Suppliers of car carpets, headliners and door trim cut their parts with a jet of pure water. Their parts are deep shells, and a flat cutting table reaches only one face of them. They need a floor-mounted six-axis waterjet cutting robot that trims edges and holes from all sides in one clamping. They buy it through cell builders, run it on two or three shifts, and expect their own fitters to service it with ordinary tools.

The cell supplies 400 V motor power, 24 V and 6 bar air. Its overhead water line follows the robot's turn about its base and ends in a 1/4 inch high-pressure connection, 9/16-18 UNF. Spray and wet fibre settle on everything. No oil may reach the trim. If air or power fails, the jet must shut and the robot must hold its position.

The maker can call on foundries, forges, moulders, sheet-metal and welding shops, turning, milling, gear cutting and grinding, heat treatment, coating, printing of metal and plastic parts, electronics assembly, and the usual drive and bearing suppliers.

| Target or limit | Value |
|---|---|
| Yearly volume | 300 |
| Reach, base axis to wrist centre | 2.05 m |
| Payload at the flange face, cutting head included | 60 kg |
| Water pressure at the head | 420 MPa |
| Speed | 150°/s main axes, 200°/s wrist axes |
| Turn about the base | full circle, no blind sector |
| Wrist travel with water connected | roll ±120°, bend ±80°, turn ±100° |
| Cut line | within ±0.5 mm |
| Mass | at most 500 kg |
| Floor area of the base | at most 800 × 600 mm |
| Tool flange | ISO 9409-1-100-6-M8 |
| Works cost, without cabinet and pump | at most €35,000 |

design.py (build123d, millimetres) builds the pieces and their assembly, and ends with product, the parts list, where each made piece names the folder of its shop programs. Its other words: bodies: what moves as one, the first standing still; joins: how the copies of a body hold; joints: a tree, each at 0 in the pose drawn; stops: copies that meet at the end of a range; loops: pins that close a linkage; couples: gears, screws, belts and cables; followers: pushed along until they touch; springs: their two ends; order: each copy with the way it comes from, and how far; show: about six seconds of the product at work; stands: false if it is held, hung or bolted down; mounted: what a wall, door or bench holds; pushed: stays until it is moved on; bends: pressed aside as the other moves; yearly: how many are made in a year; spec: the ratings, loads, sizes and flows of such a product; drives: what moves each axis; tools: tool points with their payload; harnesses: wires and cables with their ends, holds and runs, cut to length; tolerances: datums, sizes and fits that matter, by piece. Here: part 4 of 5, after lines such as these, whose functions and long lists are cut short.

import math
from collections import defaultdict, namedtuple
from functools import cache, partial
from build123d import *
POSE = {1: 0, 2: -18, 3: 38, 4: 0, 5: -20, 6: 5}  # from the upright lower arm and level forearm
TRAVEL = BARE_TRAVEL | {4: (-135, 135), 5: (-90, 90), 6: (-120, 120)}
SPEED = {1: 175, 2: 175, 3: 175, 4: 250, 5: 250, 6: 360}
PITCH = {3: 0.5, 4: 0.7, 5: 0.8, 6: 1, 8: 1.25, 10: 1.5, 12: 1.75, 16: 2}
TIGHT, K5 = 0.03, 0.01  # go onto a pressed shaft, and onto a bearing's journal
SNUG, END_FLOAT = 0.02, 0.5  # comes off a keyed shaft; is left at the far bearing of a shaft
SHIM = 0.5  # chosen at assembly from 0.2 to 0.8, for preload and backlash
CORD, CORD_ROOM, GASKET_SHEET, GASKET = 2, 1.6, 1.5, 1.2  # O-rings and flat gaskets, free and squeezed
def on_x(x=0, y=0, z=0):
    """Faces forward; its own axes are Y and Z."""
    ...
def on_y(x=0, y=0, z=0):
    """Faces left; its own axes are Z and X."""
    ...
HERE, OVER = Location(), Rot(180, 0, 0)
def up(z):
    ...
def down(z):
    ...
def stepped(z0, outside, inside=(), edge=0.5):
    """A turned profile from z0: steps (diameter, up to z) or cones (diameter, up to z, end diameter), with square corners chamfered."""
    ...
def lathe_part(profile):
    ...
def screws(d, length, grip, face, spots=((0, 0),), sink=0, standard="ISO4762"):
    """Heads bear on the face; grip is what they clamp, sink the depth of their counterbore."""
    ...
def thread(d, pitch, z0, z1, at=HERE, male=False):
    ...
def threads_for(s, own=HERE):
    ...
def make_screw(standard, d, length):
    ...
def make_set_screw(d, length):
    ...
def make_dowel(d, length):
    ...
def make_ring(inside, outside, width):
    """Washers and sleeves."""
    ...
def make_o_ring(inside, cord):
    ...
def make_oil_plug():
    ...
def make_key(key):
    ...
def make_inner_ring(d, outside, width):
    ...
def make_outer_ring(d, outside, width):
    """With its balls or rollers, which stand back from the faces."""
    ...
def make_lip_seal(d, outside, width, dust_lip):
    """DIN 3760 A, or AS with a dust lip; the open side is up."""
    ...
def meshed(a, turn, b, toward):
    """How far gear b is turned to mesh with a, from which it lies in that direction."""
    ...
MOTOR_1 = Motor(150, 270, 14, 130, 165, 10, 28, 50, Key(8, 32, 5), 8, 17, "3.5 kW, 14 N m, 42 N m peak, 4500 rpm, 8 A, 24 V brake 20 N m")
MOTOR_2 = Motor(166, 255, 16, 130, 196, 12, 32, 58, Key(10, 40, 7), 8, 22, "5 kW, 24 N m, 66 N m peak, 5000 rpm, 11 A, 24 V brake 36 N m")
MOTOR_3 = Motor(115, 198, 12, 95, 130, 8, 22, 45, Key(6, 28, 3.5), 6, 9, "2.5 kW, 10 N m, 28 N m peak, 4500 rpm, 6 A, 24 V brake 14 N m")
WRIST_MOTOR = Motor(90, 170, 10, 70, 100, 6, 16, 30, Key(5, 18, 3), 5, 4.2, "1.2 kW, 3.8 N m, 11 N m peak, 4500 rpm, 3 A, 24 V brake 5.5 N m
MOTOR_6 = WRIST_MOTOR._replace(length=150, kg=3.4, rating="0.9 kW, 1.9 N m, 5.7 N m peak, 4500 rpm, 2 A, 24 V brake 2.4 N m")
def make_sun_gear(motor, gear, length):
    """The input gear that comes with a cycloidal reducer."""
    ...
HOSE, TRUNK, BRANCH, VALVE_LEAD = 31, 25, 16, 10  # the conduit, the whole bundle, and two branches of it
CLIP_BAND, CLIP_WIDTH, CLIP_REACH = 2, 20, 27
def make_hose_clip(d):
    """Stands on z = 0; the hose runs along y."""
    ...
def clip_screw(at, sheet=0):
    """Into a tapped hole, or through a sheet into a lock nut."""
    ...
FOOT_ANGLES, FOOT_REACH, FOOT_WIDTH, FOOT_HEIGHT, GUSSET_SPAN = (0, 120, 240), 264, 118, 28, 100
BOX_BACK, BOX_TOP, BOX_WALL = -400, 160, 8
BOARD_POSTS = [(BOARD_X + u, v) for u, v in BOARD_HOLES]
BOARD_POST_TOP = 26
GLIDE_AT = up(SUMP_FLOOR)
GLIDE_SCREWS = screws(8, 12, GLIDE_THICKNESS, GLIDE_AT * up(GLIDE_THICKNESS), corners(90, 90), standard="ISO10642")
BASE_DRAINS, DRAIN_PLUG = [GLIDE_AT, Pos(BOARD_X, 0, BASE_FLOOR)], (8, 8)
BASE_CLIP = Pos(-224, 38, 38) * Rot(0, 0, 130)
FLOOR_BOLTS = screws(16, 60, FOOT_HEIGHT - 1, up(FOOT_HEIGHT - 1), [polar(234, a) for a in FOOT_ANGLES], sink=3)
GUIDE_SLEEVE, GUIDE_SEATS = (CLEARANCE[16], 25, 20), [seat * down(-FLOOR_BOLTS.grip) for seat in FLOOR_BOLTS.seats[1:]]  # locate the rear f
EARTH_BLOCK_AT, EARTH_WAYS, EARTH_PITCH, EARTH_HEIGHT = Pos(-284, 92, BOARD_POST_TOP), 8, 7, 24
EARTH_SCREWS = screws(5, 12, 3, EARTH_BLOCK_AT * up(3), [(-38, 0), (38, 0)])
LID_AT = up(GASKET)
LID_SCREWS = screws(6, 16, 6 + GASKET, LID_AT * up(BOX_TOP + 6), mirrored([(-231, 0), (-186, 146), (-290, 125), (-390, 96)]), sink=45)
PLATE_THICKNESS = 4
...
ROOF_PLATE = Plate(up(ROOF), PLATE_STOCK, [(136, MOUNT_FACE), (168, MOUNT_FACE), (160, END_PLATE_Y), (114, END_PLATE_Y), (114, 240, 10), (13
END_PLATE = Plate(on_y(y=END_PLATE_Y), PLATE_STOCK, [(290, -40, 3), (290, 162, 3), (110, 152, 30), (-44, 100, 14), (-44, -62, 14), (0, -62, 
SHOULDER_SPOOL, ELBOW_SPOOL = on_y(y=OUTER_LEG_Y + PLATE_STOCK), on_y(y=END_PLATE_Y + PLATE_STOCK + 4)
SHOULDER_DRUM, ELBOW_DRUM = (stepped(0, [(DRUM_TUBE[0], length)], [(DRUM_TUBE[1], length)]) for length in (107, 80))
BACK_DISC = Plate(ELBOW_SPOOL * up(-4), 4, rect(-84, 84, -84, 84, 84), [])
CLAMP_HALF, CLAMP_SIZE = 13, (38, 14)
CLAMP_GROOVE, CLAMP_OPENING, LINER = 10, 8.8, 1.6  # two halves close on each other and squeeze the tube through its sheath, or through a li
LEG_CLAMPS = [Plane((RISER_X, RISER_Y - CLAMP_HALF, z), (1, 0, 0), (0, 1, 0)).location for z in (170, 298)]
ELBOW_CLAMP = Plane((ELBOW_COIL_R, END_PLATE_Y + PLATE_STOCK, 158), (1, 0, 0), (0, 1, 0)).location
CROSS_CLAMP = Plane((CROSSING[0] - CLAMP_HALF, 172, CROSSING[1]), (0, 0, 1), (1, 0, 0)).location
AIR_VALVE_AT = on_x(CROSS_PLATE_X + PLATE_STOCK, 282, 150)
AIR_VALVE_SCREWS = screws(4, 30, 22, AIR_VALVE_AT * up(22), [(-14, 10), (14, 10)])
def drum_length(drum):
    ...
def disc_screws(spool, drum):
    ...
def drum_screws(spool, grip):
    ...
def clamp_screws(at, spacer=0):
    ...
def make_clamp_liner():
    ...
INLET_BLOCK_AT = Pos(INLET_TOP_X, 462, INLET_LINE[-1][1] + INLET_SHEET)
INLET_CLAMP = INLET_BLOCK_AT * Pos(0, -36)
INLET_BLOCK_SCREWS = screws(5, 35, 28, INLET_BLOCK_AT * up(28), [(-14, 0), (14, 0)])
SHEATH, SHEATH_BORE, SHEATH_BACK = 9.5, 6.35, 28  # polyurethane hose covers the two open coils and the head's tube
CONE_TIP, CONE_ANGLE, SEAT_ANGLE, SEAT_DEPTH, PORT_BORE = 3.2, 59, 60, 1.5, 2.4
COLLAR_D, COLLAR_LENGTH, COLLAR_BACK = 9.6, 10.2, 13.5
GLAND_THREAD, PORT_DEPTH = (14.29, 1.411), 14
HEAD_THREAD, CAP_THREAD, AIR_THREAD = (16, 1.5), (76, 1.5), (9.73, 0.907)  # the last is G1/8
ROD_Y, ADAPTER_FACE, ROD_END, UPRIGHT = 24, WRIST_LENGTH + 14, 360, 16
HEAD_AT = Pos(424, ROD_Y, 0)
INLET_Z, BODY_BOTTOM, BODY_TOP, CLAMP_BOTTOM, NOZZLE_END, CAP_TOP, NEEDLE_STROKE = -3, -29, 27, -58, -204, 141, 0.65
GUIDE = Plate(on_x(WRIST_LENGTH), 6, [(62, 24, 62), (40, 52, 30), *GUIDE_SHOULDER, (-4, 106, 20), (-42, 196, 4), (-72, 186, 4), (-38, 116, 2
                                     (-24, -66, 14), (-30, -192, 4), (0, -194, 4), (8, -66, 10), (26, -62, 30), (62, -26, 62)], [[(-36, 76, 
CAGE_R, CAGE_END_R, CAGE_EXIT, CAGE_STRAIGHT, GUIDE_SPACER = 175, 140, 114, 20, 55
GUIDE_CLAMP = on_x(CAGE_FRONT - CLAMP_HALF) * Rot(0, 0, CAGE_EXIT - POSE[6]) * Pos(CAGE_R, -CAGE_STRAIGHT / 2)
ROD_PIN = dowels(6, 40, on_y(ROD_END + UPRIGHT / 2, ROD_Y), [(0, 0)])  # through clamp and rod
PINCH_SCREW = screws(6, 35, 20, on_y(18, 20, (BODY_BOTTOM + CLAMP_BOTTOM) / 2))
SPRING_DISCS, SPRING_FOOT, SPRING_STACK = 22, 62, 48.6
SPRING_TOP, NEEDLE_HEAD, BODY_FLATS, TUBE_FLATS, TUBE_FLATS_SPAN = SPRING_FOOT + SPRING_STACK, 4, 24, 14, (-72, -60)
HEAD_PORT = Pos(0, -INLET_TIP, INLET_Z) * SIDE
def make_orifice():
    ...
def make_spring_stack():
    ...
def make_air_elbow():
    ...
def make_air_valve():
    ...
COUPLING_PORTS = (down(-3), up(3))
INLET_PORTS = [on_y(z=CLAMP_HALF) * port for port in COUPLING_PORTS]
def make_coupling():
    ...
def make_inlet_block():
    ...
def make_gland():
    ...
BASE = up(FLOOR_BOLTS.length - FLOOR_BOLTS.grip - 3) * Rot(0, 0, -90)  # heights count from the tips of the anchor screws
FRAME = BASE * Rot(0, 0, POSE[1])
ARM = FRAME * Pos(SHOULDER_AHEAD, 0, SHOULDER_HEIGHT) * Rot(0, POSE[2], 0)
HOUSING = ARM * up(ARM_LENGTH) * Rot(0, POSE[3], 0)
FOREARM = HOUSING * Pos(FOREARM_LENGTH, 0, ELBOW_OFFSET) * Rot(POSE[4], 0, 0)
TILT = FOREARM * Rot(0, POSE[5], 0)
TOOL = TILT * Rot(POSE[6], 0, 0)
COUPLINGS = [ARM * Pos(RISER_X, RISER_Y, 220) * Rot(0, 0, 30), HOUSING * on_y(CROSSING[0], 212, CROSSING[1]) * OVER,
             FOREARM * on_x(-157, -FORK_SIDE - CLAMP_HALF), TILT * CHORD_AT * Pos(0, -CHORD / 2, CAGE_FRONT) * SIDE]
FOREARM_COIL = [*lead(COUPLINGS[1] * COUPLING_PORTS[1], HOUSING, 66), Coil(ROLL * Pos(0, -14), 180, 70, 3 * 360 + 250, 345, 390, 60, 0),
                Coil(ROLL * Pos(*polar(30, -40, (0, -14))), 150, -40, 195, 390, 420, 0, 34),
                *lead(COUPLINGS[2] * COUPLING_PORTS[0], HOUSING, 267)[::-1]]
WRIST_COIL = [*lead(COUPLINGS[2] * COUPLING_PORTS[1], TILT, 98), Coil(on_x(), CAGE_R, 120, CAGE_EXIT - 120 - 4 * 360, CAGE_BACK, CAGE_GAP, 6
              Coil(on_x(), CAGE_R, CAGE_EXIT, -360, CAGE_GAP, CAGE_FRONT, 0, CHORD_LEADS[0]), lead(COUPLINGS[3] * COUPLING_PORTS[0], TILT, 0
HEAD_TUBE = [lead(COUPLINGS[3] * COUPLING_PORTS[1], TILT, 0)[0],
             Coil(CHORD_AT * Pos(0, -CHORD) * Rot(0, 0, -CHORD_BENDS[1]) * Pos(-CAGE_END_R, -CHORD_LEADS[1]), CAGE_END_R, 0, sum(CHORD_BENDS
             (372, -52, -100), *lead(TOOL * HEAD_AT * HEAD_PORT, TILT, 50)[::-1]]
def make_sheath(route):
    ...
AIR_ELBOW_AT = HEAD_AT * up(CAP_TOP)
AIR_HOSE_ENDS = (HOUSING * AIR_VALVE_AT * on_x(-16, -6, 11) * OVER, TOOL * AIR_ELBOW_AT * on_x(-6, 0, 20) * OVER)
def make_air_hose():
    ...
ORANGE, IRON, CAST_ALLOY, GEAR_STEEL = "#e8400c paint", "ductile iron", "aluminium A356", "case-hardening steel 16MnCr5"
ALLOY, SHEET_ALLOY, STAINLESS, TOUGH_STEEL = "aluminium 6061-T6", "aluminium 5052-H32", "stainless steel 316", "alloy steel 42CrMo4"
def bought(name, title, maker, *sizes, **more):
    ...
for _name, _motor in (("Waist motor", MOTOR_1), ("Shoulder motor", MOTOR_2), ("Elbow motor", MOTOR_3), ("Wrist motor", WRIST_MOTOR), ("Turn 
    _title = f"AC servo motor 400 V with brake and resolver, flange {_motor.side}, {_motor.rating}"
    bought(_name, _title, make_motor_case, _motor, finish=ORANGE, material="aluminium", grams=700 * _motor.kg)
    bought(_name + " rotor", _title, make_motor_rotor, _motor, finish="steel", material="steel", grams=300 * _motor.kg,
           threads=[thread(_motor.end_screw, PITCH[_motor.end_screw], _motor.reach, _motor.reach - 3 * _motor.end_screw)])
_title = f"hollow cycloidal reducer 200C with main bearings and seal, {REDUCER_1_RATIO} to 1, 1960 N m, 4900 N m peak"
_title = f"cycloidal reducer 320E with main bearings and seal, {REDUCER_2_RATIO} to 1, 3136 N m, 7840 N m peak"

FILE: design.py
bought("Shoulder reducer input", _title, make_sun_gear, MOTOR_2, SUN_2, SUN_2_LENGTH, material="steel", finish="ground steel", grams=700)
_title = f"cycloidal reducer 125N with main bearings and seal, {REDUCER_3_RATIO} to 1, 1225 N m, 3062 N m peak"
bought("Elbow reducer case", _title, make_reducer_3_case, material="steel", finish=ORANGE, grams=5500, threads=threads_for(HEAD_SCREWS, ELBOW) + threads_for(HEAD_INNER_SCREWS, ELBOW))
bought("Elbow reducer carrier", _title, make_reducer_3_carrier, material="steel", finish="steel", grams=8400)
bought("Elbow reducer input", _title, make_sun_gear, MOTOR_3, SUN_3, SUN_3_LENGTH, material="steel", finish="ground steel", grams=300)
_title = f"flange planetary gearbox 90 with output bearing and seal, {REDUCER_6_RATIO} to 1, 1 arcmin, 110 N m, 210 N m peak"
bought("Wrist reducer case", _title, make_reducer_6_case, material="steel", finish=ORANGE, grams=1400)
bought("Wrist reducer carrier", _title, make_reducer_6_carrier, material="steel", finish="ground steel", grams=1100, threads=threads_for(FLANGE_SCREWS, on_x()))
bought("Wrist reducer input", _title, make_reducer_6_input, material="steel", finish="ground steel", grams=240, threads=threads_for(MITRE_SCREW))
bought("Bevel pinion", "bevel pinion shaft, module 2.5, 12 teeth, case-hardened and lapped", make_bevel_pinion, material="hardened steel", finish="ground steel", grams=320,
       threads=threads_for(SIDE_WHEEL_SCREW, PINION_AT))
bought("Bevel ring", "bevel ring gear, module 2.5, 60 teeth, case-hardened and lapped", make_bevel_ring, material="hardened steel", finish="ground steel", grams=760)
bought("Mitre gear", "mitre bevel gear, module 2.5, 18 teeth, bore 17, case-hardened and lapped", make_mitre_gear, material="hardened steel", finish="ground steel", grams=150)
bought("Idler pin", "hardened dowel pin ISO 8734 12 m6 x 80", make_dowel, IDLER_PIN[0] + TIGHT / 2, IDLER_PIN[1], material="hardened steel", finish="ground steel", grams=71)
bought("Pivot pin", "hardened dowel pin ISO 8735 16 m6 x 100", make_dowel, PIVOT[0] + TIGHT / 2, PIVOT[1], material="hardened steel", finish="ground steel", grams=155)
bought("Guide sleeve", "hardened guide sleeve 18 x 25 x 20", lathe_part, stepped(0, [(GUIDE_SLEEVE[1] + TIGHT, GUIDE_SLEEVE[2])], [GUIDE_SLEEVE[::2]]), material="hardened steel", finish="ground steel", grams=37)
bought("Drain plug", "drain and breather plug M8 x 8, open hexagon with insect mesh", make_drain_plug, material="stainless steel 304", finish="stainless steel", grams=2,
       threads=[thread(DRAIN_PLUG[0], PITCH[DRAIN_PLUG[0]], 0, -DRAIN_PLUG[1], male=True)])
bought("Supporting ring", "supporting ring DIN 988 S 20 x 28 x 2", make_ring, 20.1, 28, CROSS_SPACER, material="spring steel", finish="steel", grams=5)
bought("Clamp spacer", f"spacer sleeve 12 x {GUIDE_SPACER} for M5", make_ring, 5.3, 12, GUIDE_SPACER, material="stainless steel 304", finish="dark grey stainless steel", grams=32)
for _name, _title, _sizes in (("Washer M16", "ISO7089 M16", (17, 30, 3)), ("End washer M6", "extra large washer ISO 7094 M6", END_WASHER)):
    bought(_name, _title, make_ring, *_sizes, material="steel", finish="zinc steel")
bought("Lock nut M6", "lock nut DIN 985 M6, A2", make_nut, 6, 10, 6, material="stainless steel 304", finish="stainless steel", threads=[thread(6, PITCH[6], 0, 6)])
bought("Needle bearing", "drawn cup needle bearing HK1212, 12 x 18 x 12", make_ring, 12.05, 18, 12, material="bearing steel", finish="steel", grams=9)
bought("Bend idler bearing", "machined needle roller bearing NK12/12, 12 x 19 x 12", make_ring, *BEND_IDLER_BEARING, material="bearing steel", finish="ground steel", grams=12)
bought("Seal inner ring", "hardened inner ring IR 30 x 35 x 13, plunge-ground for a shaft seal", lathe_part,
       stepped(0, [(BEND_TRACK[1] - 1, 1.5, BEND_TRACK[1]), BEND_TRACK[1:]], [BEND_TRACK[::2]], edge=0.3), material="bearing steel", finish="ground steel", grams=25)
bought("Circlip", "external circlip DIN 471 28 x 1.5", make_circlip, material="spring steel", finish="blackened steel", grams=3, flexible=True)
bought("Oil plug", "screw plug DIN 908 M10 x 1 with seal", make_oil_plug, material="steel", finish="zinc steel", grams=7, threads=[thread(10, 1, 0, -8, male=True)])
bought("Vent plug", "taper screw plug DIN 906 M10 x 1", make_set_screw, 10, 8, material="steel", finish="zinc steel", grams=4, threads=[thread(10, 1, 0, -8, male=True)])
bought("Drain pipe", f"extension piece M10 x 1, {DRAIN_PIPE[1]} long", make_drain_pipe, material="steel", finish="zinc steel", grams=95,
       threads=[thread(10, 1, 0, -7, male=True), thread(10, 1, DRAIN_PIPE[1], DRAIN_PIPE[1] - 10)])
bought("Hose grommet", "sealing grommet for a 40 hole and 31 conduit", make_hose_grommet, material="rubber", finish="black rubber", grams=14)
bought("Waist grommet", f"potting cup grommet for a 62 bore and {TRUNK} bundle", make_waist_grommet, material="rubber", finish="black rubber", grams=60)
bought("Potting", "two-part polyurethane cable potting compound, soft, 40 ml", make_potting, material="TPU", finish="black plastic", grams=42)
bought("Earth block", "earth terminal block, 8 spring terminals 0.5 to 4 mm2 on a bare copper foot", make_earth_block, material="copper", finish="#7ab030 plastic", grams=60)
bought("Power socket", "heavy-duty panel socket size 16B, 32 crimp contacts and leading PE, 16 A 500 V", make_power_socket, material="aluminium", finish="grey paint", grams=260)
bought("Signal socket", "M23 panel socket, 12 contacts", make_signal_socket, material="brass", finish="nickel", grams=60, threads=[thread(20, 1.5, 0, -14, male=True)])
bought("Signal socket nut", "lock nut M20 x 1.5", make_nut, 20, 24, 3, material="brass", finish="nickel", grams=5, threads=[thread(20, 1.5, 0, 3)])
bought("Air bulkhead", "push-in bulkhead fitting for 6 mm hose, M14 x 1", make_air_bulkhead, material="brass", finish="nickel", grams=25, threads=[thread(14, 1, 0, -18, male=True)])
bought("Air bulkhead nut", "lock nut M14 x 1", make_nut, 14, 17, 4, material="brass", finish="nickel", grams=3, threads=[thread(14, 1, 0, 4)])
bought("Brake button", "sealed push button 12 mm with board pins, 24 V 2 A", make_brake_button, material="PA6", finish="black plastic", grams=5, threads=[thread(12, 0.75, 0, -12, male=True)])
bought("Button nut", "panel nut M12 x 0.75", make_nut, 12, 14, 2, material="brass", finish="nickel", grams=1, threads=[thread(12, 0.75, 0, 2)])
bought("Standoff", "hexagon standoff M3 x 8, male and female", make_standoff, material="brass", finish="nickel", grams=2, threads=[thread(3, 0.5, 0, -6, male=True), thread(3, 0.5, STANDOFF, 2)])
bought("Coupling", "high-pressure straight coupling 1/4 inch, 9/16-18 UNF, 4500 bar", make_coupling, material=STAINLESS, finish="stainless steel", grams=62,
       threads=[thread(*GLAND_THREAD, PORT_DEPTH, SEAT_DEPTH, port) for port in COUPLING_PORTS])
bought("Inlet block", "high-pressure block coupling 1/4 inch, 9/16-18 UNF, 4500 bar", make_inlet_block, material=STAINLESS, finish="stainless steel", grams=260,
       threads=[thread(*GLAND_THREAD, PORT_DEPTH, SEAT_DEPTH, port) for port in INLET_PORTS])
bought("Gland", "high-pressure gland nut 1/4 inch, 9/16-18 UNF", make_gland, material=STAINLESS, finish="stainless steel", grams=21, threads=[thread(*GLAND_THREAD, 16, 5, male=True)])
bought("Orifice", "sapphire orifice 0.30 mm in its mount", make_orifice, material=STAINLESS, finish="stainless steel", grams=4)
bought("Needle seal", "high-pressure needle seal 2 x 6 x 4", make_ring, 2, 6, 4, material="TPU", finish="blue plastic", grams=0.1)
bought("Spring stack", f"disc spring stack DIN 2093 A31.5, {SPRING_DISCS} in series, 53.9 long free, 1890 N fitted", make_spring_stack, material="spring steel", finish="blackened steel", grams=172)
bought("Air elbow", "push-in elbow G1/8 for 6 mm hose", make_air_elbow, material="brass", finish="nickel", grams=16, threads=[thread(*AIR_THREAD, 0, -6, male=True)])
bought("Air valve", "3/2 solenoid valve 24 V 3 W with push-in ports", make_air_valve, material="aluminium", finish="black plastic", grams=140)
for _name, _route, _metres in (("Forearm sheath", FOREARM_COIL, 5.37), ("Wrist sheath", WRIST_COIL, 5.75), ("Head sheath", HEAD_TUBE, 0.71)):
    bought(_name, f"polyurethane hose 3/8 x 1/4 inch, cut to {_metres} m", make_sheath, _route, material="TPU", finish="#6b5a38 plastic", grams=round(47 * _metres))
bought("Clamp liner", f"self-adhesive polyurethane tape 16 x {LINER}, cut to 12 mm", make_clamp_liner, material="TPU", finish="black plastic", grams=0.4, flexible=True)
bought("Air hose", "spiral air hose, polyurethane 6 x 4", make_air_hose, material="TPU", finish="#f2dc28 plastic", grams=60, flexible=True, tube=6)

# ================================================================== order of assembly
# Cap screws are class 12.9. All screws, the collars and the pivot pin go in with locking compound, which also seals the holes that reach into oil. Nose cone, roll wheel, fork, tilt hub,
# trunnion, wrist reducer, drain pipe, tool flange and both seal rings are bedded in sealant. The wrist is packed with grease, the other gears run in oil. None of these is drawn
PLACES, BODIES, JOINS, JOINTS, COUPLES, LOOPS, DRIVES, SPRINGS = defaultdict(list), defaultdict(list), [], [], [], [], [], []


def copy_of(piece, body, at):
    PLACES[piece].append(at)
    BODIES[body].append(last(piece))
    return last(piece)


def last(piece):
    return f"{piece}-{len(PLACES[piece])}"


def way(at, *move):
    return [round(v, 6) for v in (at * Pos(*move)).position - at.position]


def point(at, *spot):
    return [round(v, 3) for v in (at * Pos(*spot)).position]


def step(names, at, *moves):
    """Each move leads from the place outward: a length along z, or (x, y, z)."""
    moves = [way(at, *(m if isinstance(m, tuple) else (0, 0, m))) for m in moves]
    if len(moves) == 1:
        return {"put": names, "from": list(Vector(moves[0]).normalized()), "travel": round(math.hypot(*moves[0]), 1)}
    return {"put": names, "path": moves} if moves else {"put": names}


def put(piece, body, at, *moves, join=None, to=(), frame=None):
    name = copy_of(piece, body, at)
    JOINS.extend([name, other, join] for other in ([to] if isinstance(to, str) else to))
    return [step([name], frame or at, *moves)]


def fit_in_place(piece, body, at, how):
    return [{"put": [copy_of(piece, body, at)], "in_place": how}]


def group(name, steps, at, *moves):
    return [{"group": name, "steps": steps}, step(["@" + name], at, *moves)]


def screw_in(pattern, body, link, painted=False, deep=0, aside=()):
    kind = {"ISO4762": "Cap screw", "ISO7380": "Button screw", "ISO10642": "Countersunk screw"}[pattern.standard]
    size = f"M{pattern.d}x{pattern.length}"
    piece = bought(f"{kind} {size}" + " painted" * painted, f"{pattern.standard} {size}", make_screw, pattern.standard, pattern.d, pattern.length, finish=ORANGE if painted else "zinc steel")
    return [step([copy_of(piece, body, link * seat) for seat in pattern.seats], link * pattern.seats[0], pattern.length + pattern.sink + deep + 2, *aside)]


def singly(steps):
    return [{**s, "put": [name]} for s in steps for name in s["put"]]


def pin(pins, body, link, into, side=1):
    size = f"{pins.d}x{pins.length}"
    names = [copy_of(bought("Dowel " + size, "ISO2338 " + size, make_dowel, pins.d, pins.length), body, link * seat * up(-pins.length / 2)) for seat in pins.seats]
    JOINS.extend([name, into, "press"] for name in names)
    return [step(names, link * pins.seats[0], side * pins.length)]


def lay_key(seat, body, at, shaft):
    key, d, z = seat
    size = f"{key.width}x{key.width}x{key.length}"
    piece = bought("Key " + size, "parallel key DIN 6885 A " + size, make_key, key, material=TOUGH_STEEL, finish="steel", grams=round(key.width ** 2 * key.length * 0.0074, 1))
    return put(piece, body, at * Pos(d / 2, 0, z), (10, 0, 0), join="press", to=shaft)


def bearing(kind, code, sizes, at, shaft, housing, *moves):
    """shaft and housing are (body, the copy that the ring is pressed to, or None where it slides)."""
    title, steel = f"{kind} {code}, " + " x ".join(map(str, sizes)), math.pi / 4 * (sizes[1] ** 2 - sizes[0] ** 2) * sizes[2] * 0.0056
    names = []
    for ring, maker, share, (body, seat) in (("inner", make_inner_ring, 0.35, shaft), ("outer", make_outer_ring, 0.65, housing)):
        piece = bought(f"Bearing {code} {ring} ring", title, maker, *sizes, material="bearing steel", finish="ground steel", grams=round(share * steel))
        names.append(copy_of(piece, body, at))
        if seat:
            JOINS.append([names[-1], seat, "press"])
    return [step(names, at, *moves)]


def lip_seal(sizes, body, at, housing, *moves, wet=False):
    size, kind = "x".join(map(str, sizes)), "AS with dust lip and stainless spring" if wet else "A"
    piece = bought("Shaft seal " + size, f"rotary shaft seal {size}, type {kind}, FKM", make_lip_seal, *sizes, wet, material="rubber FKM", finish="black rubber", grams=round(sizes[1] * sizes[2] / 16))
    return put(piece, body, at, *moves, join="press", to=housing)


def o_ring(inside, cord, body, at, move):
    return put(bought(f"O-ring {inside}x{cord}", f"ORING {inside}x{cord}", make_o_ring, inside, cord), body, at, move)


def face_seal(inside, body, at, move=12):
    return o_ring(inside, CORD, body, at * up(-CORD_ROOM / 2), move)


def lay_gasket(piece, body, at, move=20):
    return put(piece, body, at * up((GASKET - GASKET_SHEET) / 2), move)


def shim(inside, outside, body, at, move):
    return put(bought(f"Shim {inside}", f"shim ring {inside} x {outside} x {SHIM}", make_ring, inside + 0.1, outside, SHIM, material="spring steel", finish="steel"), body, at, move)


def sleeves(pattern, body, link):
    """The screws of a rubber piece are tightened on these."""
    size = f"{pattern.d + 2}x{pattern.grip}"
    piece = bought("Sleeve " + size, f"spacer sleeve {size} for M{pattern.d}", make_ring, pattern.d + 0.2, pattern.d + 2, pattern.grip, material="steel", finish="zinc steel")
    return [step([copy_of(piece, body, link * seat * up(-pattern.grip)) for seat in pattern.seats], link * pattern.seats[0], pattern.grip + 5)]


def clip_piece(d):
    return bought(f"Hose clip {d}", f"rubber-lined pipe clip DIN 3016, {d} x {CLIP_WIDTH}", make_hose_clip, d, material="steel", finish="zinc steel", grams=14 + d)


def hose_clip(d, body, link, at, deep=0, sheet=0):
    return put(clip_piece(d), body, link * at, 20, *[(-10, 0, 0), deep] * bool(deep)) + screw_in(clip_screw(at, sheet), body, link, deep=deep)


def plugs(seats, body, link):
    return [s for seat in seats for s in put("Oil plug", body, link * seat, 12)]


def hinge(name, on, moves, at):
    JOINTS.append({"name": name, "type": "hinge", "on": on, "moves": moves, "at": point(at, 0, 0, 0), "axis": way(at, 0, 0, 1)})


def geared(body, on, at, drive, ratio, between, **more):
    hinge(body, on, body, at)
    COUPLES.append({"follows": body, "drive": drive, "ratio": ratio, "between": between, **more})


def keyed(body, on, at, other, key):
    """The wrist's gears are coupled: this one turns with its own axis and with the axis before it, and its key ties it to the other."""
    hinge(body, on, body, at * up(key[2]))
    LOOPS.append({"between": [body, other], "at": point(at, key[1] / 2, 0, key[2]), "axis": way(at, 0, 0, 1)})


LINKS = ["base", "frame", "lower arm", "elbow", "forearm", "wrist", "flange"]
for _axis, _at in enumerate((FRAME, ARM * on_y(y=SHOULDER_FACE), HOUSING * on_y(y=100), HOUSING * ROLL * up(320), TILT * on_y(), TOOL * on_x(105)), 1):
    hinge(f"axis {_axis}", LINKS[_axis - 1], LINKS[_axis], _at)
    JOINTS[-1]["range"] = [end - POSE[_axis] for end in TRAVEL[_axis]]
    if _axis > 3:
        JOINTS[-1]["after"] = {f"axis {k}": 0 for k in POSE if k != _axis}


def bevel_bearing(at, shaft, housing, *moves):
    return bearing("taper roller bearing", 32004, BEVEL_BEARING, at, shaft, housing, *moves)


def motor_unit(name, motor, axis, body, at, turn, pinion, end_screw):
    """A motor with its pinion keyed and screwed on."""
    rotor, spun = f"rotor {axis}", at * Rot(0, 0, turn)
    pair = [copy_of(name, body, at), copy_of(name + " rotor", rotor, spun)]
    DRIVES.append({"joint": f"axis {axis}", "by": pair, "rated": TORQUE[axis][0], "peak": TORQUE[axis][1], "speed": SPEED[axis], "brake": True})
    if axis > 4:  # motor 6 turns with axis 4 as well
        DRIVES[-1]["with"] = f"axis {axis - 1}"
    return [{"put": pair}] + face_seal(motor.pilot + CORD, body, at, motor.reach + 5) + put(pinion, rotor, spun, 70) + screw_in(end_screw, rotor, HERE)


def moved(pattern, link):
    return pattern._replace(seats=[link * seat for seat in pattern.seats])


# rated and peak N m: motor x ratio x 0.85 to 0.9, or what the reducer or the teeth bear if that is less
TORQUE = {1: (1520, 4550), 2: (3136, 7840), 3: (1225, 3060), 4: (205, 590), 5: (220, 500), 6: (110, 210)}

def waist():
    BODIES["base"] = []
    steps = put("Base", "base", BASE) + [step([copy_of("Drain plug", "base", BASE * seat) for seat in BASE_DRAINS], BASE, 12)]
    steps += put("Glide disc", "base", BASE * GLIDE_AT, 170) + screw_in(GLIDE_SCREWS, "base", BASE)
    for seat in GUIDE_SEATS:
        steps += put("Guide sleeve", "base", BASE * seat * up(-GUIDE_SLEEVE[2] / 2), 15, join="press", to="Base-1")
    for seat in FLOOR_BOLTS.seats:
        steps += put("Washer M16", "base", BASE * seat, 20)
    steps += screw_in(moved(FLOOR_BOLTS, up(3)), "base", BASE) + put(clip_piece(TRUNK), "base", BASE * BASE_CLIP, 5, (-50, 0, 0), 130, frame=BASE)
    steps += screw_in(clip_screw(BASE_CLIP), "base", BASE, deep=110)
    reducer = [{"put": [copy_of("Waist reducer case", "base", BASE), copy_of("Waist reducer carrier", "frame", FRAME), copy_of("Waist reducer input", "waist input", FRAME)]}]
    reducer += face_seal(WHEEL_ROOM + CORD, "frame", FRAME * up(REDUCER_1_TOP), 20) + put("Waist ring", "base", BASE, 90) + screw_in(CASE_1_SCREWS, "base", BASE)
    reducer += put("Waist wheel", "waist input", FRAME, 30) + screw_in(WHEEL_1_SCREWS, "waist input", FRAME)
    frame = put("Frame", "frame", FRAME) + put("Stop pin", "stop pin", FRAME * STOP_PIN_AT, -60) + put("Pivot pin", "frame", FRAME * PIVOT_AT, PIVOT_DEPTH + 10, join="press", to="Frame-1")
    hinge("stop pin", "frame", "stop pin", FRAME * STOP_PIN_AT * on_x())
    JOINTS[-1]["range"] = [-STOP_SWING, STOP_SWING]
    reducer += group("frame", frame, FRAME, 60) + screw_in(CARRIER_1_SCREWS, "frame", FRAME)
    tube = put("Cable tube", "frame", FRAME)
    for z in TUBE_SEALS:
        tube += o_ring(CABLE_TUBE_D - 2 * CORD, CORD, "frame", FRAME * up(z), CHANNEL_FLOOR + 6 - z)
    reducer += group("cable tube", tube, FRAME, -170) + screw_in(TUBE_SCREWS._replace(seats=TUBE_SCREWS.seats[1:]), "frame", FRAME)
    reducer += put(clip_piece(TRUNK), "frame", FRAME * TUBE_CLIP, 20) + screw_in(TUBE_CLIP_SCREW, "frame", FRAME)
    steps += group("waist", reducer, BASE, 120) + singly(screw_in(RING_SCREWS, "base", BASE, True, deep=22))
    steps += put("Drain pipe", "base", BASE * DRAIN_AT, DRAIN_PIPE[1] + 5) + plugs([DRAIN_AT * up(DRAIN_PIPE[1])], "base", BASE)
    steps += put("Waist grommet", "frame", FRAME, 25, (0, -150, 0), join="press", to="Cable tube-1")
    steps += pin(ADAPTER_DOWELS, "frame", FRAME, "Frame-1") + face_seal(ADAPTER_SEAL, "frame", FRAME * ADAPTER_AT * OVER, -20) + put("Motor adapter", "frame", FRAME * ADAPTER_AT, 40)
    turn = -meshed(WAIST_WHEEL, 0, WAIST_PINION, 180) - 90
    steps += group("motor 1", motor_unit("Waist motor", MOTOR_1, 1, "frame", FRAME * MOTOR_1_AT, turn, "Waist pinion", moved(PINION_1_SCREW, FRAME)), FRAME, 130)
    steps += screw_in(MOTOR_1_SCREWS, "frame", FRAME) + hose_clip(BRANCH, "frame", FRAME, MOTOR_CLIP) + hose_clip(HOSE, "frame", FRAME, FRAME_CLIP)
    geared("waist input", "frame", FRAME * up(150), "axis 1", -REDUCER_1_RATIO, ["Waist reducer input-1", "Waist reducer carrier-1"], unit=True)
    geared("rotor 1", "frame", FRAME * ADAPTER_AT * up(60), "waist input", -WAIST_WHEEL.teeth / WAIST_PINION.teeth, ["Waist pinion-1", "Waist wheel-1"])
    return steps


def shoulder():
    pair = [copy_of("Shoulder reducer case", "frame", FRAME * SHOULDER), copy_of("Shoulder reducer carrier", "lower arm", ARM * on_y())]
    seals = face_seal(REDUCER_2_PILOT + CORD, "frame", FRAME * SHOULDER * down(SHOULDER_FACE), 65) + face_seal(HUB_PILOT + CORD, "lower arm", ARM * on_y(y=REDUCER_2_FACE))
    steps = group("reducer 2", [{"put": pair}] + seals, FRAME * SHOULDER, 160) + screw_in(CASE_2_SCREWS, "frame", FRAME, True)
    steps += group("motor 2", motor_unit("Shoulder motor", MOTOR_2, 2, "frame", FRAME * MOTOR_2_AT, 0, "Shoulder reducer input", moved(SUN_2_SCREW, FRAME)), FRAME * SHOULDER, -180)
    steps += screw_in(MOTOR_2_SCREWS, "frame", FRAME, True) + plugs(FRAME_PLUGS, "frame", FRAME) + put("Vent plug", "frame", FRAME * FRAME_VENT, 12)
    steps += put("Lower arm", "lower arm", ARM, (0, 80, 0)) + screw_in(HUB_SCREWS, "lower arm", ARM, True) + screw_in(HUB_INNER_SCREWS, "lower arm", ARM)
    for piece, at, pattern in (("Shoulder damper", DAMPER_2_AT, DAMPER_2_SCREWS), ("Shoulder damper", REAR_DAMPER_AT, REAR_DAMPER_SCREWS),
                               ("Elbow damper", DAMPER_3_AT, DAMPER_3_SCREWS), ("Elbow damper", DAMPERS_3_AT[1], REAR_DAMPER_3_SCREWS), ("Arm pad", ARM_PAD_AT, ARM_PAD_SCREW)):
        steps += put(piece, "lower arm", ARM * at, 25, frame=ARM * pattern.seats[0]) + sleeves(pattern, "lower arm", ARM) + screw_in(pattern, "lower arm", ARM)
    for at in ARM_CLIPS:
        steps += hose_clip(HOSE, "lower arm", ARM, at)
    geared("rotor 2", "frame", FRAME * MOTOR_2_AT, "axis 2", REDUCER_2_RATIO, ["Shoulder reducer input-1", "Shoulder reducer carrier-1"], unit=True)
    return steps


SIDE_TURN = 180 / BEVEL_PINION.teeth
IDLER_TURN = meshed(SIDE_WHEEL, SIDE_TURN, IDLER, math.degrees(math.atan2(IDLER_SPOT[1], IDLER_SPOT[0] - PINION_Y)))
SHAFT_TURN = meshed(IDLER, IDLER_TURN, SHAFT_PINION, IDLER_ANGLE + 180)
COUNTER_TURN = meshed(ROLL_WHEEL, POSE[4], COUNTER_PINION, COUNTER_ANGLE)


def rear_bearing(code, sizes, spot, *shaft):
    """Pressed on its shaft while the far end can stand on an anvil; the outer ring slides into the elbow housing."""
    return bearing("ball bearing", code, sizes, HOUSING * ROLL * Pos(*spot, BEARING_WALL - sizes[2]), shaft, ("elbow", None), -20)


def forearm():
    tube, counter = FOREARM * TUBE_AT, HOUSING * ROLL * Pos(*COUNTER) * Rot(0, 0, COUNTER_TURN)
    shafts, on_tube, in_nose = tube * Rot(0, 0, SHAFT_TURN), ("forearm", "Forearm tube-1"), ("elbow", "Nose cone-1")
    steps = put("Nose cone", "elbow", HOUSING) + bearing("taper roller bearing", 32918, ROLL_BEARING, tube * up(FRONT_BEARING), on_tube, in_nose, 50)
    # 4.7 kN at the peak torque and 1.6 kN at the rated one, against 10.2 kN static and 12.5 kN dynamic
    roller_bearing, = bearing("cylindrical roller bearing", "NJ202", COUNTER_BEARING, counter * up(HOUSING_FRONT + 1 + END_FLOAT), ("countershaft", "Countershaft-1"), in_nose)
    inner_ring, outer_ring = roller_bearing["put"]  # it comes apart, and each ring is pressed on its own
    steps.append(step([outer_ring], counter, -30))
    steps += lip_seal(ROLL_SEAL, "elbow", tube * down(NOSE_TIP), "Nose cone-1", -20, wet=True)
    steps += group("forearm tube", put("Forearm tube", "forearm", tube) + put("Seal track", "forearm", tube, -160, join="press", to="Forearm tube-1"), tube, 170)
    steps += bearing("taper roller bearing", 32918, ROLL_BEARING, tube * up(HOUSING_FRONT + 1 + SHIM), on_tube, in_nose, -40)
    steps += shim(90, 110, "forearm", tube * up(HOUSING_FRONT + 1), -20) + pin(ROLL_DOWEL, "forearm", FOREARM, "Forearm tube-1", -1)
    wheel = put("Roll wheel", "forearm", tube) + bearing("sealed ball bearing", 61906, SHAFT_BEARING, tube * up(SHAFT_REAR_SEAT), ("bend shaft", "Bend shaft-1"), ("forearm", "Roll wheel-1"), 20)
    steps += group("roll wheel", wheel, tube, -30) + screw_in(ROLL_SCREWS, "forearm", FOREARM)
    steps += put("Bend shaft", "bend shaft", shafts, 600) + bearing("sealed ball bearing", 61906, SHAFT_BEARING, tube * up(SHAFT_FRONT_SEAT), ("bend shaft", "Bend shaft-1"), on_tube, 50)
    steps += put("Seal inner ring", "bend shaft", tube * up(BEND_HUB_END), -50, join="press", to="Bend shaft-1") + lip_seal(BEND_SEAL, "forearm", tube * down(BEND_SEAL_FLOOR), "Roll wheel-1", 45)
    steps += lay_key(BEND_KEY, "bend shaft", shafts, "Bend shaft-1") + put("Bend wheel", "bend wheel", shafts, -50)
    steps += put("Circlip", "bend shaft", shafts * up(MIDDLE_TEETH[0] - 1.5), -10, join="snap", to="Bend shaft-1")
    steps += lip_seal(INNER_SEAL, "bend shaft", tube * down(REAR_TEETH[1] + 2 + INNER_SEAL[2]), "Bend shaft-1", 10)
    inner = put("Turn shaft", "turn shaft", shafts) + lay_key(TURN_KEYS[1], "turn shaft", shafts, "Turn shaft-1") + put("Turn pinion", "turn shaft", shafts, 30, join="press", to="Turn shaft-1")
    inner += bearing("ball bearing", 61900, INNER_BEARING, tube * up(WRIST_FLOOR), ("turn shaft", "Turn shaft-1"), ("forearm", None), 15)
    steps += group("turn shaft", inner, tube, 630) + lay_key(TURN_KEYS[0], "turn shaft", shafts, "Turn shaft-1") + put("Turn wheel", "turn wheel", shafts, -40)
    steps += rear_bearing(61900, INNER_BEARING, (0, 0), "turn shaft", "Turn shaft-1")
    cluster = put("Countershaft", "countershaft", counter) + lay_key(COUNTER_KEY, "countershaft", counter, "Countershaft-1")  # pressed on the bench, the shaft's end on the anvil
    cluster += put("Counter wheel", "countershaft", counter, -60, join="press", to="Countershaft-1") + [step([inner_ring], counter, 20)]
    cluster += rear_bearing(6202, COUNTER_BEARING, COUNTER, "countershaft", "Countershaft-1")
    steps += group("countershaft", cluster, counter, -100)  # the inner ring passes the roll wheel at a tooth gap, and slides into its rollers
    keyed("bend wheel", "elbow", shafts, "bend shaft", BEND_KEY)
    keyed("turn wheel", "elbow", shafts, "turn shaft", TURN_KEYS[0])
    geared("countershaft", "elbow", counter * up(215), "axis 4", -ROLL_WHEEL.teeth / COUNTER_PINION.teeth, ["Countershaft-1", "Roll wheel-1"])
    return steps


def mitre_gear(body, gear_body, at, shaft):
    steps = shim(MITRE_BORE, 24, body, at * up(MITRE_BACK), -30) + lay_key(MITRE_KEY, body, at, shaft) + put("Mitre gear", gear_body, at, -30)
    return steps + put("End washer M6", body, at * down(MITRE_FRONT), 20) + screw_in(MITRE_SCREW, body, at)


def tilt_unit():
    axis = TOOL * on_x()
    reducer = [{"put": [copy_of("Wrist reducer case", "wrist", TILT * on_x()), copy_of("Wrist reducer carrier", "flange", axis), copy_of("Wrist reducer input", "flange input", axis)]}]
    reducer += mitre_gear("flange input", "flange input", axis, "Wrist reducer input-1")
    steps = put("Tilt housing", "wrist", TILT) + group("reducer 6", reducer, axis, 110) + screw_in(CASE_6_SCREWS, "wrist", TILT)
    flange = put("Tool flange", "flange", axis) + pin(FLANGE_DOWEL, "flange", TOOL, "Tool flange-1", -1)
    return steps + group("tool flange", flange, axis, 30) + screw_in(FLANGE_SCREWS, "flange", TOOL)


CROSS_AT = TILT * OVER * on_y() * Rot(0, 0, CROSS_TURN)


def cross_unit():
    """Built and shimmed on the bench. The gear's screw clamps both inner rings and the ring between them against the shaft's shoulder."""
    right, seats = TILT * OVER * on_y(), (("cross shaft", "Cross shaft-1"), ("wrist", "Trunnion-1"))
    steps = put("Cross shaft", "cross shaft", CROSS_AT) + put("Bevel ring", "cross shaft", CROSS_AT * up(PINION_Y) * Rot(0, 0, TURN_RING_TURN), 20)
    steps += screw_in(ring_screws(TURN_RING_TURN), "cross shaft", CROSS_AT) + shim(20, 28, "cross shaft", right * up(CROSS_SHIM), -65)
    cone, cup = bevel_bearing(right * up(CROSS_BEARINGS[1]), *seats)[0]["put"]  # each is pressed on its own
    steps += [step([cone], right, -65)] + group("trunnion", put("Trunnion", "wrist", right) + [step([cup], right, 25)], right, -65) + shim(70, 76, "wrist", right * up(70), -60)
    steps += shim(20, 28, "cross shaft", right * up(CROSS_BEARINGS[1] - SHIM), -50) + put("Supporting ring", "cross shaft", right * up(CROSS_BEARINGS[1] - SHIM - CROSS_SPACER), -50)
    return steps + bevel_bearing(right * up(CROSS_BEARINGS[0]), *seats, -45) + mitre_gear("cross shaft", "cross gear", CROSS_AT, "Cross shaft-1")


def bend_idler(body, post):
    middle = post * up(IDLER_SPAN / 2)
    wheel = put("Bend idler", body, middle)
    for side in SIDES:
        wheel += put("Bend idler bearing", body, middle * side * up(BEND_IDLER_FLOAT), 15, join="press", to="Bend idler-1")
    return put("Bend idler spacer", "forearm", post, 60) + group(body, wheel, post, 60) + put("Bend idler spacer", "forearm", post * up(IDLER_SPAN - BEND_SPACER_LENGTH), 30)


def turn_idler(body, post):
    wheel = put("Idler", body, post * down(15))
    for z, move in ((1, -15), (17, 15)):
        wheel += put("Needle bearing", body, post * up(z), move, join="press", to="Idler-1")
    return group(body, wheel, post, 60) + put("Idler spacer", "forearm", post, 30)


def wrist():
    steps, in_fork = put("Wrist fork", "forearm", FOREARM), ("forearm", "Wrist fork-1")
    geared("flange input", "wrist", TOOL * on_x(55), "axis 6", REDUCER_6_RATIO, ["Wrist reducer input-1", "Wrist reducer carrier-1"], unit=True)
    geared("cross gear", "wrist", CROSS_AT * up(30), "flange input", -1, ["Mitre gear-2", "Mitre gear-1"])
    keyed("cross shaft", "forearm", CROSS_AT, "cross gear", MITRE_KEY)
    for side, name, journal, idler_wheel, fit_idler in zip(SIDES, ("bend", "turn"), ("Tilt hub-1", "Trunnion-1"), ("Bend idler-1", "Idler-1"), (bend_idler, turn_idler)):
        link, pinion, idler = FOREARM * side, f"{name} pinion", f"{name} idler"
        steps += lip_seal(TILT_SEAL, "forearm", link * on_y(y=CHEEK_INNER + 2), "Wrist fork-1", 60, wet=True)
        steps += bearing("angular contact ball bearing", 71814, TILT_BEARING, link * on_y(y=TILT_BEARING_Y), ("wrist", journal), in_fork, 50)
        at = link * PINION_AT * Rot(0, 0, -SIDE_TURN)
        shaft = put("Bevel pinion", pinion, at) + shim(20, 28, pinion, at * up(PINION_FRONT - SHIM), 115)
        on_pinion, rear = (pinion, last("Bevel pinion")), at * up(PINION_REAR - BEVEL_BEARING[2])
        shaft += bevel_bearing(at * up(PINION_FRONT), on_pinion, in_fork, 115) + put("Bearing spacer", pinion, at * up(PINION_FRONT + BEVEL_BEARING[2]), 100)
        shaft += shim(20, 28, pinion, rear * up(-SHIM), 80) + bevel_bearing(rear, on_pinion, in_fork, 80)  # this shim sets the preload
        steps += group(pinion, shaft, at, 150) + put("Bearing keeper", "forearm", link * PINION_AT, 70)
        steps += screw_in(KEEPER_SCREWS, "forearm", link) + put("Bearing spacer", pinion, at * up(PINION_REAR), 70)
        flip = HERE if name == "bend" else OVER  # the same wheel, turned over, runs in the other plane
        steps += lay_key(SIDE_KEY, pinion, at, last("Bevel pinion")) + put("Side wheel", pinion, at * up(SIDE_WHEEL_Z) * flip, 45, frame=at, join="press", to=last("Bevel pinion"))
        steps += put("End washer M6", pinion, at * up(SIDE_WHEEL_Z + 15), 20) + screw_in(SIDE_WHEEL_SCREW, pinion, link)
        post = link * on_x(FORK_FLOOR, *IDLER_SPOT) * Rot(0, 0, IDLER_TURN) * OVER
        steps += put("Idler pin", "forearm", post * up(-IDLER_PIN_SUNK), 65, join="press", to="Wrist fork-1") + fit_idler(idler, post)
        geared(pinion, "forearm", link * on_x(-105, PINION_Y), "axis 5" if name == "bend" else "cross shaft", BEVEL_RING.teeth / BEVEL_PINION.teeth,
               [last("Bevel pinion"), f"Bevel ring-{len(PLACES['Bevel pinion'])}"])
        geared(idler, "forearm", post * down(15), pinion, -SIDE_WHEEL.teeth / IDLER.teeth, [idler_wheel, last("Side wheel")])
        geared(f"{name} shaft", "forearm", FOREARM * on_x(-450), idler, -IDLER.teeth / SHAFT_PINION.teeth, ["Bend shaft-1" if name == "bend" else "Turn pinion-1", idler_wheel])
    steps += group("tilt", tilt_unit(), FOREARM, (180, 0, 0))
    hub = put("Tilt hub", "wrist", TILT * on_y()) + shim(70, 76, "wrist", TILT * on_y(y=70), -40) + pin(HUB_5_DOWELS, "wrist", TILT, "Tilt hub-1", -1)
    hub += put("Bevel ring", "wrist", TILT * on_y(y=PINION_Y) * Rot(0, 0, BEND_RING_TURN), 20) + screw_in(ring_screws(BEND_RING_TURN), "wrist", TILT * on_y())
    steps += group("cross shaft", cross_unit(), CROSS_AT, 95) + screw_in(TRUNNION_SCREWS, "wrist", TILT, deep=20)
    steps += group("tilt hub", hub, TILT * on_y(), 80) + screw_in(HUB_5_SCREWS, "wrist", TILT)
    for side in SIDES:
        steps += face_seal(CHEEK_ROOM, "forearm", FOREARM * side * on_y(y=CHEEK_OUTER))
        steps += put("Wrist cover", "forearm", FOREARM * side * on_y(), 20) + screw_in(COVER_SCREWS, "forearm", FOREARM * side, True) + plugs([COVER_PLUG], "forearm", FOREARM * side * on_y())
    return steps


def upper_arm():
    steps = put("Elbow housing", "elbow", HOUSING) + pin(NOSE_DOWELS, "elbow", HOUSING, "Elbow housing-1") + hose_clip(BRANCH, "elbow", HOUSING, WRIST_MOTOR_CLIP, 200)
    for axis in (4, 5):
        steps += put("Pinion steady", "elbow", HOUSING * WRIST_MOTOR_AT[axis], 120, join="press", to="Elbow housing-1")
    steps += group("forearm", forearm(), HOUSING * ROLL, 100) + screw_in(NOSE_SCREWS, "elbow", HOUSING) + plugs(HOUSING_PLUGS + REDUCER_3_PLUGS, "elbow", HOUSING)
    steps += group("wrist", wrist(), FOREARM, (60, 0, 0)) + singly(screw_in(WRIST_SCREWS, "forearm", FOREARM))
    for axis, wheel, turn, shaft in ((6, "Turn wheel-1", SHAFT_TURN, "turn wheel"), (5, "Bend wheel-1", SHAFT_TURN, "bend wheel"), (4, "Counter wheel-1", COUNTER_TURN, "countershaft")):
        at = HOUSING * WRIST_MOTOR_AT[axis]
        pinion, teeth, small, large = ("Short pinion", SHORT_TEETH, TURN_MOTOR_PINION, TURN_WHEEL) if axis == 6 else ("Long pinion", LONG_TEETH, MOTOR_PINION, FIRST_WHEEL)
        end_screw = screws(5, teeth[1] - 17, teeth[1] - WRIST_MOTOR.reach, at * up(teeth[1]))
        kind = ("Turn motor", MOTOR_6) if axis == 6 else ("Wrist motor", WRIST_MOTOR)
        motor = motor_unit(*kind, axis, "elbow", at, meshed(large, turn, small, MOTOR_ANGLE[axis]), pinion, end_screw)
        if axis != 6:
            motor += bearing("sealed ball bearing", 6004, STEADY_BEARING, at * up(STEADY_REACH), (f"rotor {axis}", last(pinion)), ("elbow", None), 45)
        steps += group(f"motor {axis}", motor, at, -300)
        steps += screw_in(WRIST_MOTOR_SCREWS[axis], "elbow", HOUSING, deep=200)
        geared(f"rotor {axis}", "elbow", at, shaft, -large.teeth / small.teeth, [last(pinion), wheel])
    pair = [copy_of("Elbow reducer carrier", "elbow", HOUSING * on_y()), copy_of("Elbow reducer case", "lower arm", ARM * ELBOW)]
    seals = face_seal(CARRIER_3_SEAL + CORD, "elbow", HOUSING * on_y() * down(REDUCER_3_BACK)) + face_seal(HEAD_PILOT + CORD, "lower arm", ARM * ELBOW * up(REDUCER_3_FACE))
    steps += group("reducer 3", [{"put": pair}] + seals, HOUSING * on_y(), 100) + screw_in(CARRIER_3_SCREWS, "elbow", HOUSING)
    steps += group("motor 3", motor_unit("Elbow motor", MOTOR_3, 3, "elbow", HOUSING * MOTOR_3_AT, 0, "Elbow reducer input", moved(SUN_3_SCREW, HOUSING)), HOUSING * on_y(), -330)
    steps += screw_in(MOTOR_3_SCREWS, "elbow", HOUSING, deep=200) + put("Hose grommet", "elbow", HOUSING * HOSE_ENTRY, 20, join="press", to="Elbow housing-1")
    bracket = put("Cable bracket", "elbow", HOUSING)
    for d, at in ((HOSE, ELBOW_CLIP), (VALVE_LEAD, VALVE_CLIP)):
        bracket += hose_clip(d, "elbow", HOUSING, at, sheet=CABLE_BRACKET_SHEET) + put("Lock nut M6", "elbow", HOUSING * at * Pos(CLIP_REACH, 0) * down(-CABLE_BRACKET_SHEET), 12)
    steps += group("cable bracket", bracket, HOUSING, (0, 0, -120)) + screw_in(CABLE_BRACKET_SCREWS, "elbow", HOUSING)
    geared("rotor 3", "elbow", HOUSING * MOTOR_3_AT, "axis 3", REDUCER_3_RATIO, ["Elbow reducer input-1", "Elbow reducer carrier-1"], unit=True)
    return group("upper arm", steps, HOUSING * on_y(), -60) + screw_in(HEAD_SCREWS, "lower arm", ARM, True) + screw_in(HEAD_INNER_SCREWS, "lower arm", ARM)

def electrics():
    steps = [step([copy_of("Standoff", "base", BASE * Pos(*post, BOARD_POST_TOP)) for post in BOARD_POSTS], BASE, 20)]
    steps += put("Measuring board", "base", BASE * MEASURING_BOARD_AT, 140) + screw_in(BOARD_SCREWS, "base", BASE)
    steps += put("Earth block", "base", BASE * EARTH_BLOCK_AT, 140) + screw_in(EARTH_SCREWS, "base", BASE)
    back, front = BASE * PLATE_AT, BASE * PLATE_AT * up(PLATE_THICKNESS)
    plate = put("Connector plate", "base", back) + put("Power socket", "base", front * Pos(*POWER_SOCKET), 20) + screw_in(SOCKET_SCREWS, "base", BASE)
    for piece, nut, spots in (("Signal socket", "Signal socket nut", [SIGNAL_SOCKET]), ("Air bulkhead", "Air bulkhead nut", [AIR_INLET]), ("Brake button", "Button nut", BUTTONS)):
        plate += [step([copy_of(piece, "base", front * Pos(*s)) for s in spots], front, 30), step([copy_of(nut, "base", back * Pos(*s) * OVER) for s in spots], front, -25)]
    plate += put("Button guard", "base", front, 20) + screw_in(GUARD_SCREWS, "base", BASE)
    plate += screw_in(screws(6, 20, PLATE_THICKNESS, front, [EARTH_STUD]), "base", HERE)
    stud = back * Pos(*EARTH_STUD) * OVER
    plate += put(bought("Lock washer M6", "serrated lock washer DIN 6798 A 6.4", make_ring, *LOCK_WASHER, material="steel", finish="zinc steel", grams=0.4), "base", stud, 25)
    plate += put(bought("Nut M6", "ISO4032 M6", make_nut, 6, 10, 5.2), "base", stud * up(LOCK_WASHER[2]), 25)
    plate += put("Lock nut M6", "base", stud * up(LOCK_WASHER[2] + 5.2 + 1), 25)  # on the earth lug
    plate += put("Brake board", "base", BASE * BRAKE_BOARD_AT, 20, join="solder", to=[f"Brake button-{k + 1}" for k in range(len(BUTTONS))])
    steps += lay_gasket("Plate gasket", "base", BASE * PLATE_SEAT) + group("connector plate", plate, front, 60) + screw_in(PLATE_SCREWS, "base", BASE)
    steps += fit_in_place("Potting", "frame", FRAME, "poured")
    JOINS.append(["Potting-1", "Waist grommet-1", "glue"])
    steps += lay_gasket("Lid gasket", "base", BASE * up(BOX_TOP)) + put("Base lid", "base", BASE * LID_AT, 20, (-60, 0, 0)) + screw_in(LID_SCREWS, "base", BASE, True)
    steps += lay_gasket("Rear gasket", "elbow", HOUSING * REAR_COVER_AT, -20) + put("Rear cover", "elbow", HOUSING * REAR_COVER_AT, -60) + screw_in(REAR_SCREWS, "elbow", HOUSING)
    return steps + face_seal(SIDE_OPENING, "elbow", HOUSING * SIDE_COVER_AT) + put("Side cover", "elbow", HOUSING * SIDE_COVER_AT, 30) + screw_in(SIDE_SCREWS, "elbow", HOUSING)


def pressure_line(piece, link, ends, at, *moves, sheath=None):
    """A tube with a gland and a collar at each end (body, port); a coil springs between two bodies."""
    steps = put(piece, ends[0][0], link)
    if sheath:
        steps += fit_in_place(sheath, ends[0][0], link, "threaded")
    for body, port in ends:
        steps += put("Gland", body, port, -30) + put("Collar", body, port * up(COLLAR_BACK - COLLAR_LENGTH), -16)
    for layer, back in ((sheath, SHEATH_BACK), (piece, 0)):
        if layer and ends[0][0] != ends[1][0]:
            SPRINGS.append({"copy": last(layer), **{word: [body, point(port, 0, 0, back)] for word, (body, port) in zip(("from", "to"), ends)}})
    return group(piece.lower(), steps, at, *moves)


def clamp_half(body, at, *moves, lined=False):
    if not lined:
        return put("Clamp half", body, at, *moves)
    steps = put("Clamp half", body, at) + put("Clamp liner", body, at, 10, join="glue", to=last("Clamp half"))
    return group("lined " + last("Clamp half").lower(), steps, at, *moves)


def close_clamp(body, link, at, lined=False, spacer=0):
    return clamp_half(body, link * at * down(2 * CLAMP_HALF), -15, lined=lined) + screw_in(clamp_screws(at, spacer), body, link)


def cutting_head():
    at = TOOL * HEAD_AT
    steps = put("Valve body", "flange", at) + put("Inlet ring", "flange", at, 50) + put("Needle seal", "flange", at * up(1), 30)
    steps += put("Support ring", "flange", at, 30) + put("Support disc", "flange", at, 30) + put("Air cylinder", "flange", at, 20)
    piston = put("Piston", "needle", at) + put("Needle", "needle", at, -12, join="press", to="Piston-1")
    piston += o_ring(5.6, 1.5, "needle", at * up(35), -50) + o_ring(68, 2.5, "needle", at * up(57.7), 12) + o_ring(10.6, 1.5, "needle", at * up(118), 12)
    steps += group("piston", piston, at, 95) + put("Spring stack", "flange", at * up(SPRING_FOOT), 70) + put("Spring cap", "flange", at, 65) + put("Air elbow", "flange", TOOL * AIR_ELBOW_AT, 12)
    SPRINGS.append({"copy": "Spring stack-1", "from": ["flange", point(at, 0, 0, SPRING_TOP)], "to": ["needle", point(at, 0, 0, SPRING_FOOT)]})
    JOINTS.append({"name": "needle", "type": "slide", "on": "flange", "moves": "needle", "at": point(at, 0, 0, 58), "axis": way(at, 0, 0, 1), "range": [0, NEEDLE_STROKE]})
    DRIVES.append({"joint": "needle", "by": ["Air cylinder-1", "Piston-1"], "rated": 2330, "peak": 2720, "speed": 33})  # 6 to 7 bar on the piston
    return steps


def water_line():
    leg = put("Leg bridge", "lower arm", ARM * BRIDGE.at)  # TIG welded
    for piece, plate in (("Inner leg", INNER_LEG), ("Outer leg", OUTER_LEG)):
        leg += put(piece, "lower arm", ARM * plate.at, (-20, 0, 0), join="weld", to="Leg bridge-1")
    leg += put("Shoulder drum", "lower arm", ARM * SHOULDER_SPOOL, 20) + screw_in(drum_screws(SHOULDER_SPOOL, PLATE_STOCK), "lower arm", ARM)
    steps = group("shoulder bracket", leg, ARM * on_y(), 60) + screw_in(BRACKET_SCREWS, "lower arm", ARM)
    top = put("Cross plate", "elbow", HOUSING * CROSS_PLATE.at) + put("Roof plate", "elbow", HOUSING * ROOF_PLATE.at, 20, join="weld", to="Cross plate-1")
    for piece, plate, move in (("Mount plate", MOUNT_PLATE, -20), ("End plate", END_PLATE, 20)):
        top += put(piece, "elbow", HOUSING * plate.at, move, join="weld", to=["Cross plate-1", "Roof plate-1"])
    top += put("Back disc", "elbow", HOUSING * BACK_DISC.at, 20) + put("Elbow drum", "elbow", HOUSING * ELBOW_SPOOL, 20)
    top += screw_in(drum_screws(ELBOW_SPOOL, PLATE_STOCK + BACK_DISC.thickness), "elbow", HOUSING)
    top += put("Air valve", "elbow", HOUSING * AIR_VALVE_AT, 30) + screw_in(AIR_VALVE_SCREWS, "elbow", HOUSING)
    steps += group("elbow bracket", top, HOUSING * on_y(), 20) + screw_in(MOUNT_SCREWS, "elbow", HOUSING)
    clamps = [*(("lower arm", ARM, at, True) for at in LEG_CLAMPS), ("elbow", HOUSING, ELBOW_CLAMP, True), ("forearm", FOREARM, WRIST_CLAMP, False)]
    steps += put("Clamp half", "elbow", HOUSING * CROSS_CLAMP, 20)
    ports = [[at * port for port in COUPLING_PORTS] for at in COUPLINGS]
    steps += pressure_line("Forearm coil", HOUSING, [("elbow", ports[1][1]), ("forearm", ports[2][0])], HOUSING, (5, 0, 0), 33, (165, 0, 0), (0, -23, 0), (830, 0, 0),
                           sheath="Forearm sheath")
    steps += put("Clamp half", "forearm", FOREARM * FOREARM_CLAMP, (0, 20, 0), -10, (60, 0, 0))
    steps += put("Coupling", "elbow", COUPLINGS[1], -20) + put("Coupling", "forearm", COUPLINGS[2], 20)
    for body, link, at, lined in clamps:
        steps += clamp_half(body, link * at, 20, lined=lined)
    steps += pressure_line("Elbow coil", HOUSING, [("elbow", ports[1][0]), ("lower arm", ports[0][1])], HOUSING, (0, 20, 0), (5, 0, 0), (0, 110, 0))
    steps += put("Coupling", "lower arm", COUPLINGS[0], -20)
    steps += pressure_line("Shoulder coil", ARM, [("lower arm", ports[0][0]), ("frame", FRAME * INLET_BLOCK_AT * INLET_PORTS[0])], ARM, -14.5, (0, 110, 0))
    inlet = put("Inlet bracket", "frame", FRAME) + clamp_half("frame", FRAME * INLET_CLAMP, 20, lined=True)
    steps += group("inlet bracket", inlet, FRAME, -5, (-200, 0, 0)) + screw_in(INLET_SCREWS, "frame", FRAME)
    steps += put("Inlet block", "frame", FRAME * INLET_BLOCK_AT, (0, 50, 0)) + screw_in(INLET_BLOCK_SCREWS, "frame", FRAME)
    steps += pressure_line("Wrist coil", TILT, [("flange", ports[3][0]), ("forearm", ports[2][1])], FOREARM, (15, 0, 0), (0, -12, 0), (320, 0, 0), sheath="Wrist sheath")
    for body, link, spool, drum in (("lower arm", ARM, SHOULDER_SPOOL, SHOULDER_DRUM), ("elbow", HOUSING, ELBOW_SPOOL, ELBOW_DRUM)):
        steps += put("Spool disc", body, link * spool * up(drum_length(drum)), 20) + screw_in(disc_screws(spool, drum), body, link)
    for clamp in (*clamps, ("elbow", HOUSING, CROSS_CLAMP), ("forearm", FOREARM, FOREARM_CLAMP), ("frame", FRAME, INLET_CLAMP, True)):
        steps += close_clamp(*clamp)
    head = TOOL * HEAD_AT
    steps += put("Coil guide", "flange", TOOL * GUIDE.at, (0, -260, 0), frame=TOOL) + pin(TOOL_DOWEL, "flange", TOOL, "Tool flange-1")
    steps += put("Clamp half", "flange", TOOL * GUIDE_CLAMP, -10, (60, 0, 0))
    for seat in clamp_screws(GUIDE_CLAMP).seats:
        steps += put("Clamp spacer", "flange", TOOL * seat * up(-2 * CLAMP_HALF - GUIDE_SPACER), (60, 0, 0))
    steps += close_clamp("flange", TOOL, GUIDE_CLAMP, spacer=GUIDE_SPACER)
    holder = put("Tool adapter", "flange", TOOL * on_x()) + put("Standoff rod", "flange", TOOL * on_x(0, ROD_Y), 30, join="weld", to="Tool adapter-1")  # in a jig, pin hole level
    holder += put("Head clamp", "flange", head, (40, 0, 0), join="press", to="Standoff rod-1") + pin(ROD_PIN, "flange", TOOL, "Head clamp-1")
    steps += group("tool holder", holder, TOOL, (120, 0, 0)) + screw_in(TOOL_SCREWS, "flange", TOOL, deep=100, aside=[(150, 260, 0)])
    steps += put("Coupling", "flange", COUPLINGS[3], 20)
    steps += pressure_line("Head tube", TILT, [("flange", ports[3][1]), ("flange", head * HEAD_PORT)], COUPLINGS[3], 15, (0, 300, 0), sheath="Head sheath")
    steps += group("head", cutting_head(), TOOL, (0, 60, 0)) + put("Valve seat", "flange", head, -60) + put("Nozzle tube", "flange", head, -50) + screw_in(PINCH_SCREW, "flange", head)
    JOINS.append(["Head clamp-1", "Nozzle tube-1", "clamp"])
    steps += put("Orifice", "flange", head, -20) + put("Nozzle cap", "flange", head, -30)
    steps += fit_in_place("Air hose", "elbow", HOUSING, "threaded")
    JOINS.append(["Air hose-1", "Air valve-1", "press"])  # push-in collets hold it, here and in the elbow on the head
    SPRINGS.append({"copy": "Air hose-1", "from": ["elbow", point(AIR_HOSE_ENDS[0], 0, 0, 0)], "to": ["flange", point(AIR_HOSE_ENDS[1], 0, 0, 0)]})
    return steps


ANCHORS = [f"Cap screw M16x60-{k + 1}" for k in range(len(FOOT_ANGLES))]  # they go into the floor
ORDER = waist() + shoulder() + upper_arm() + electrics() + water_line()


# ================================================================== wiring
# The drives, the 24 V supply with a fuse for each rail, and the stop circuit stand in the controller's cabinet; two floor cables plug into the rear plate.
#   400 V, three phases a motor (8, 10, 6, 3, 3 and 2 A at the rated torques): power socket 1 to 18, main harness, each motor's power plug.
#   Earth: the socket's leading contact to the earth block on the base; from a terminal each to the six motors and the plate's stud.
#   24 V, 4 A for the brakes: power socket 19 to 21, brake board (controller's release or a button for each), main harness, each motor's power plug.
#   A bare relay contact switches the release, and a 36 V suppressor across each coil lets its brake close at once.
#   24 V, 0.13 A for the air valve that opens the cutting head: power socket 22 and 23, main harness. Air at 6 bar from the bulkhead.
#   24 V, 0.1 A and RS-422: signal socket, signal lead, measuring board; from there one screened cable to each resolver, its screen on pin 7 at both ends.
PHASE_WIRES = {1: ("2.5", 8), 2: ("2.5", 10), 3: ("1", 6), 4: ("0.5", 3), 5: ("0.5", 3), 6: ("0.5", 2)}  # mm2, A
BRAKE_AMPS = {1: 0.8, 2: 1, 3: 0.7, 4: 0.45, 5: 0.45, 6: 0.35}
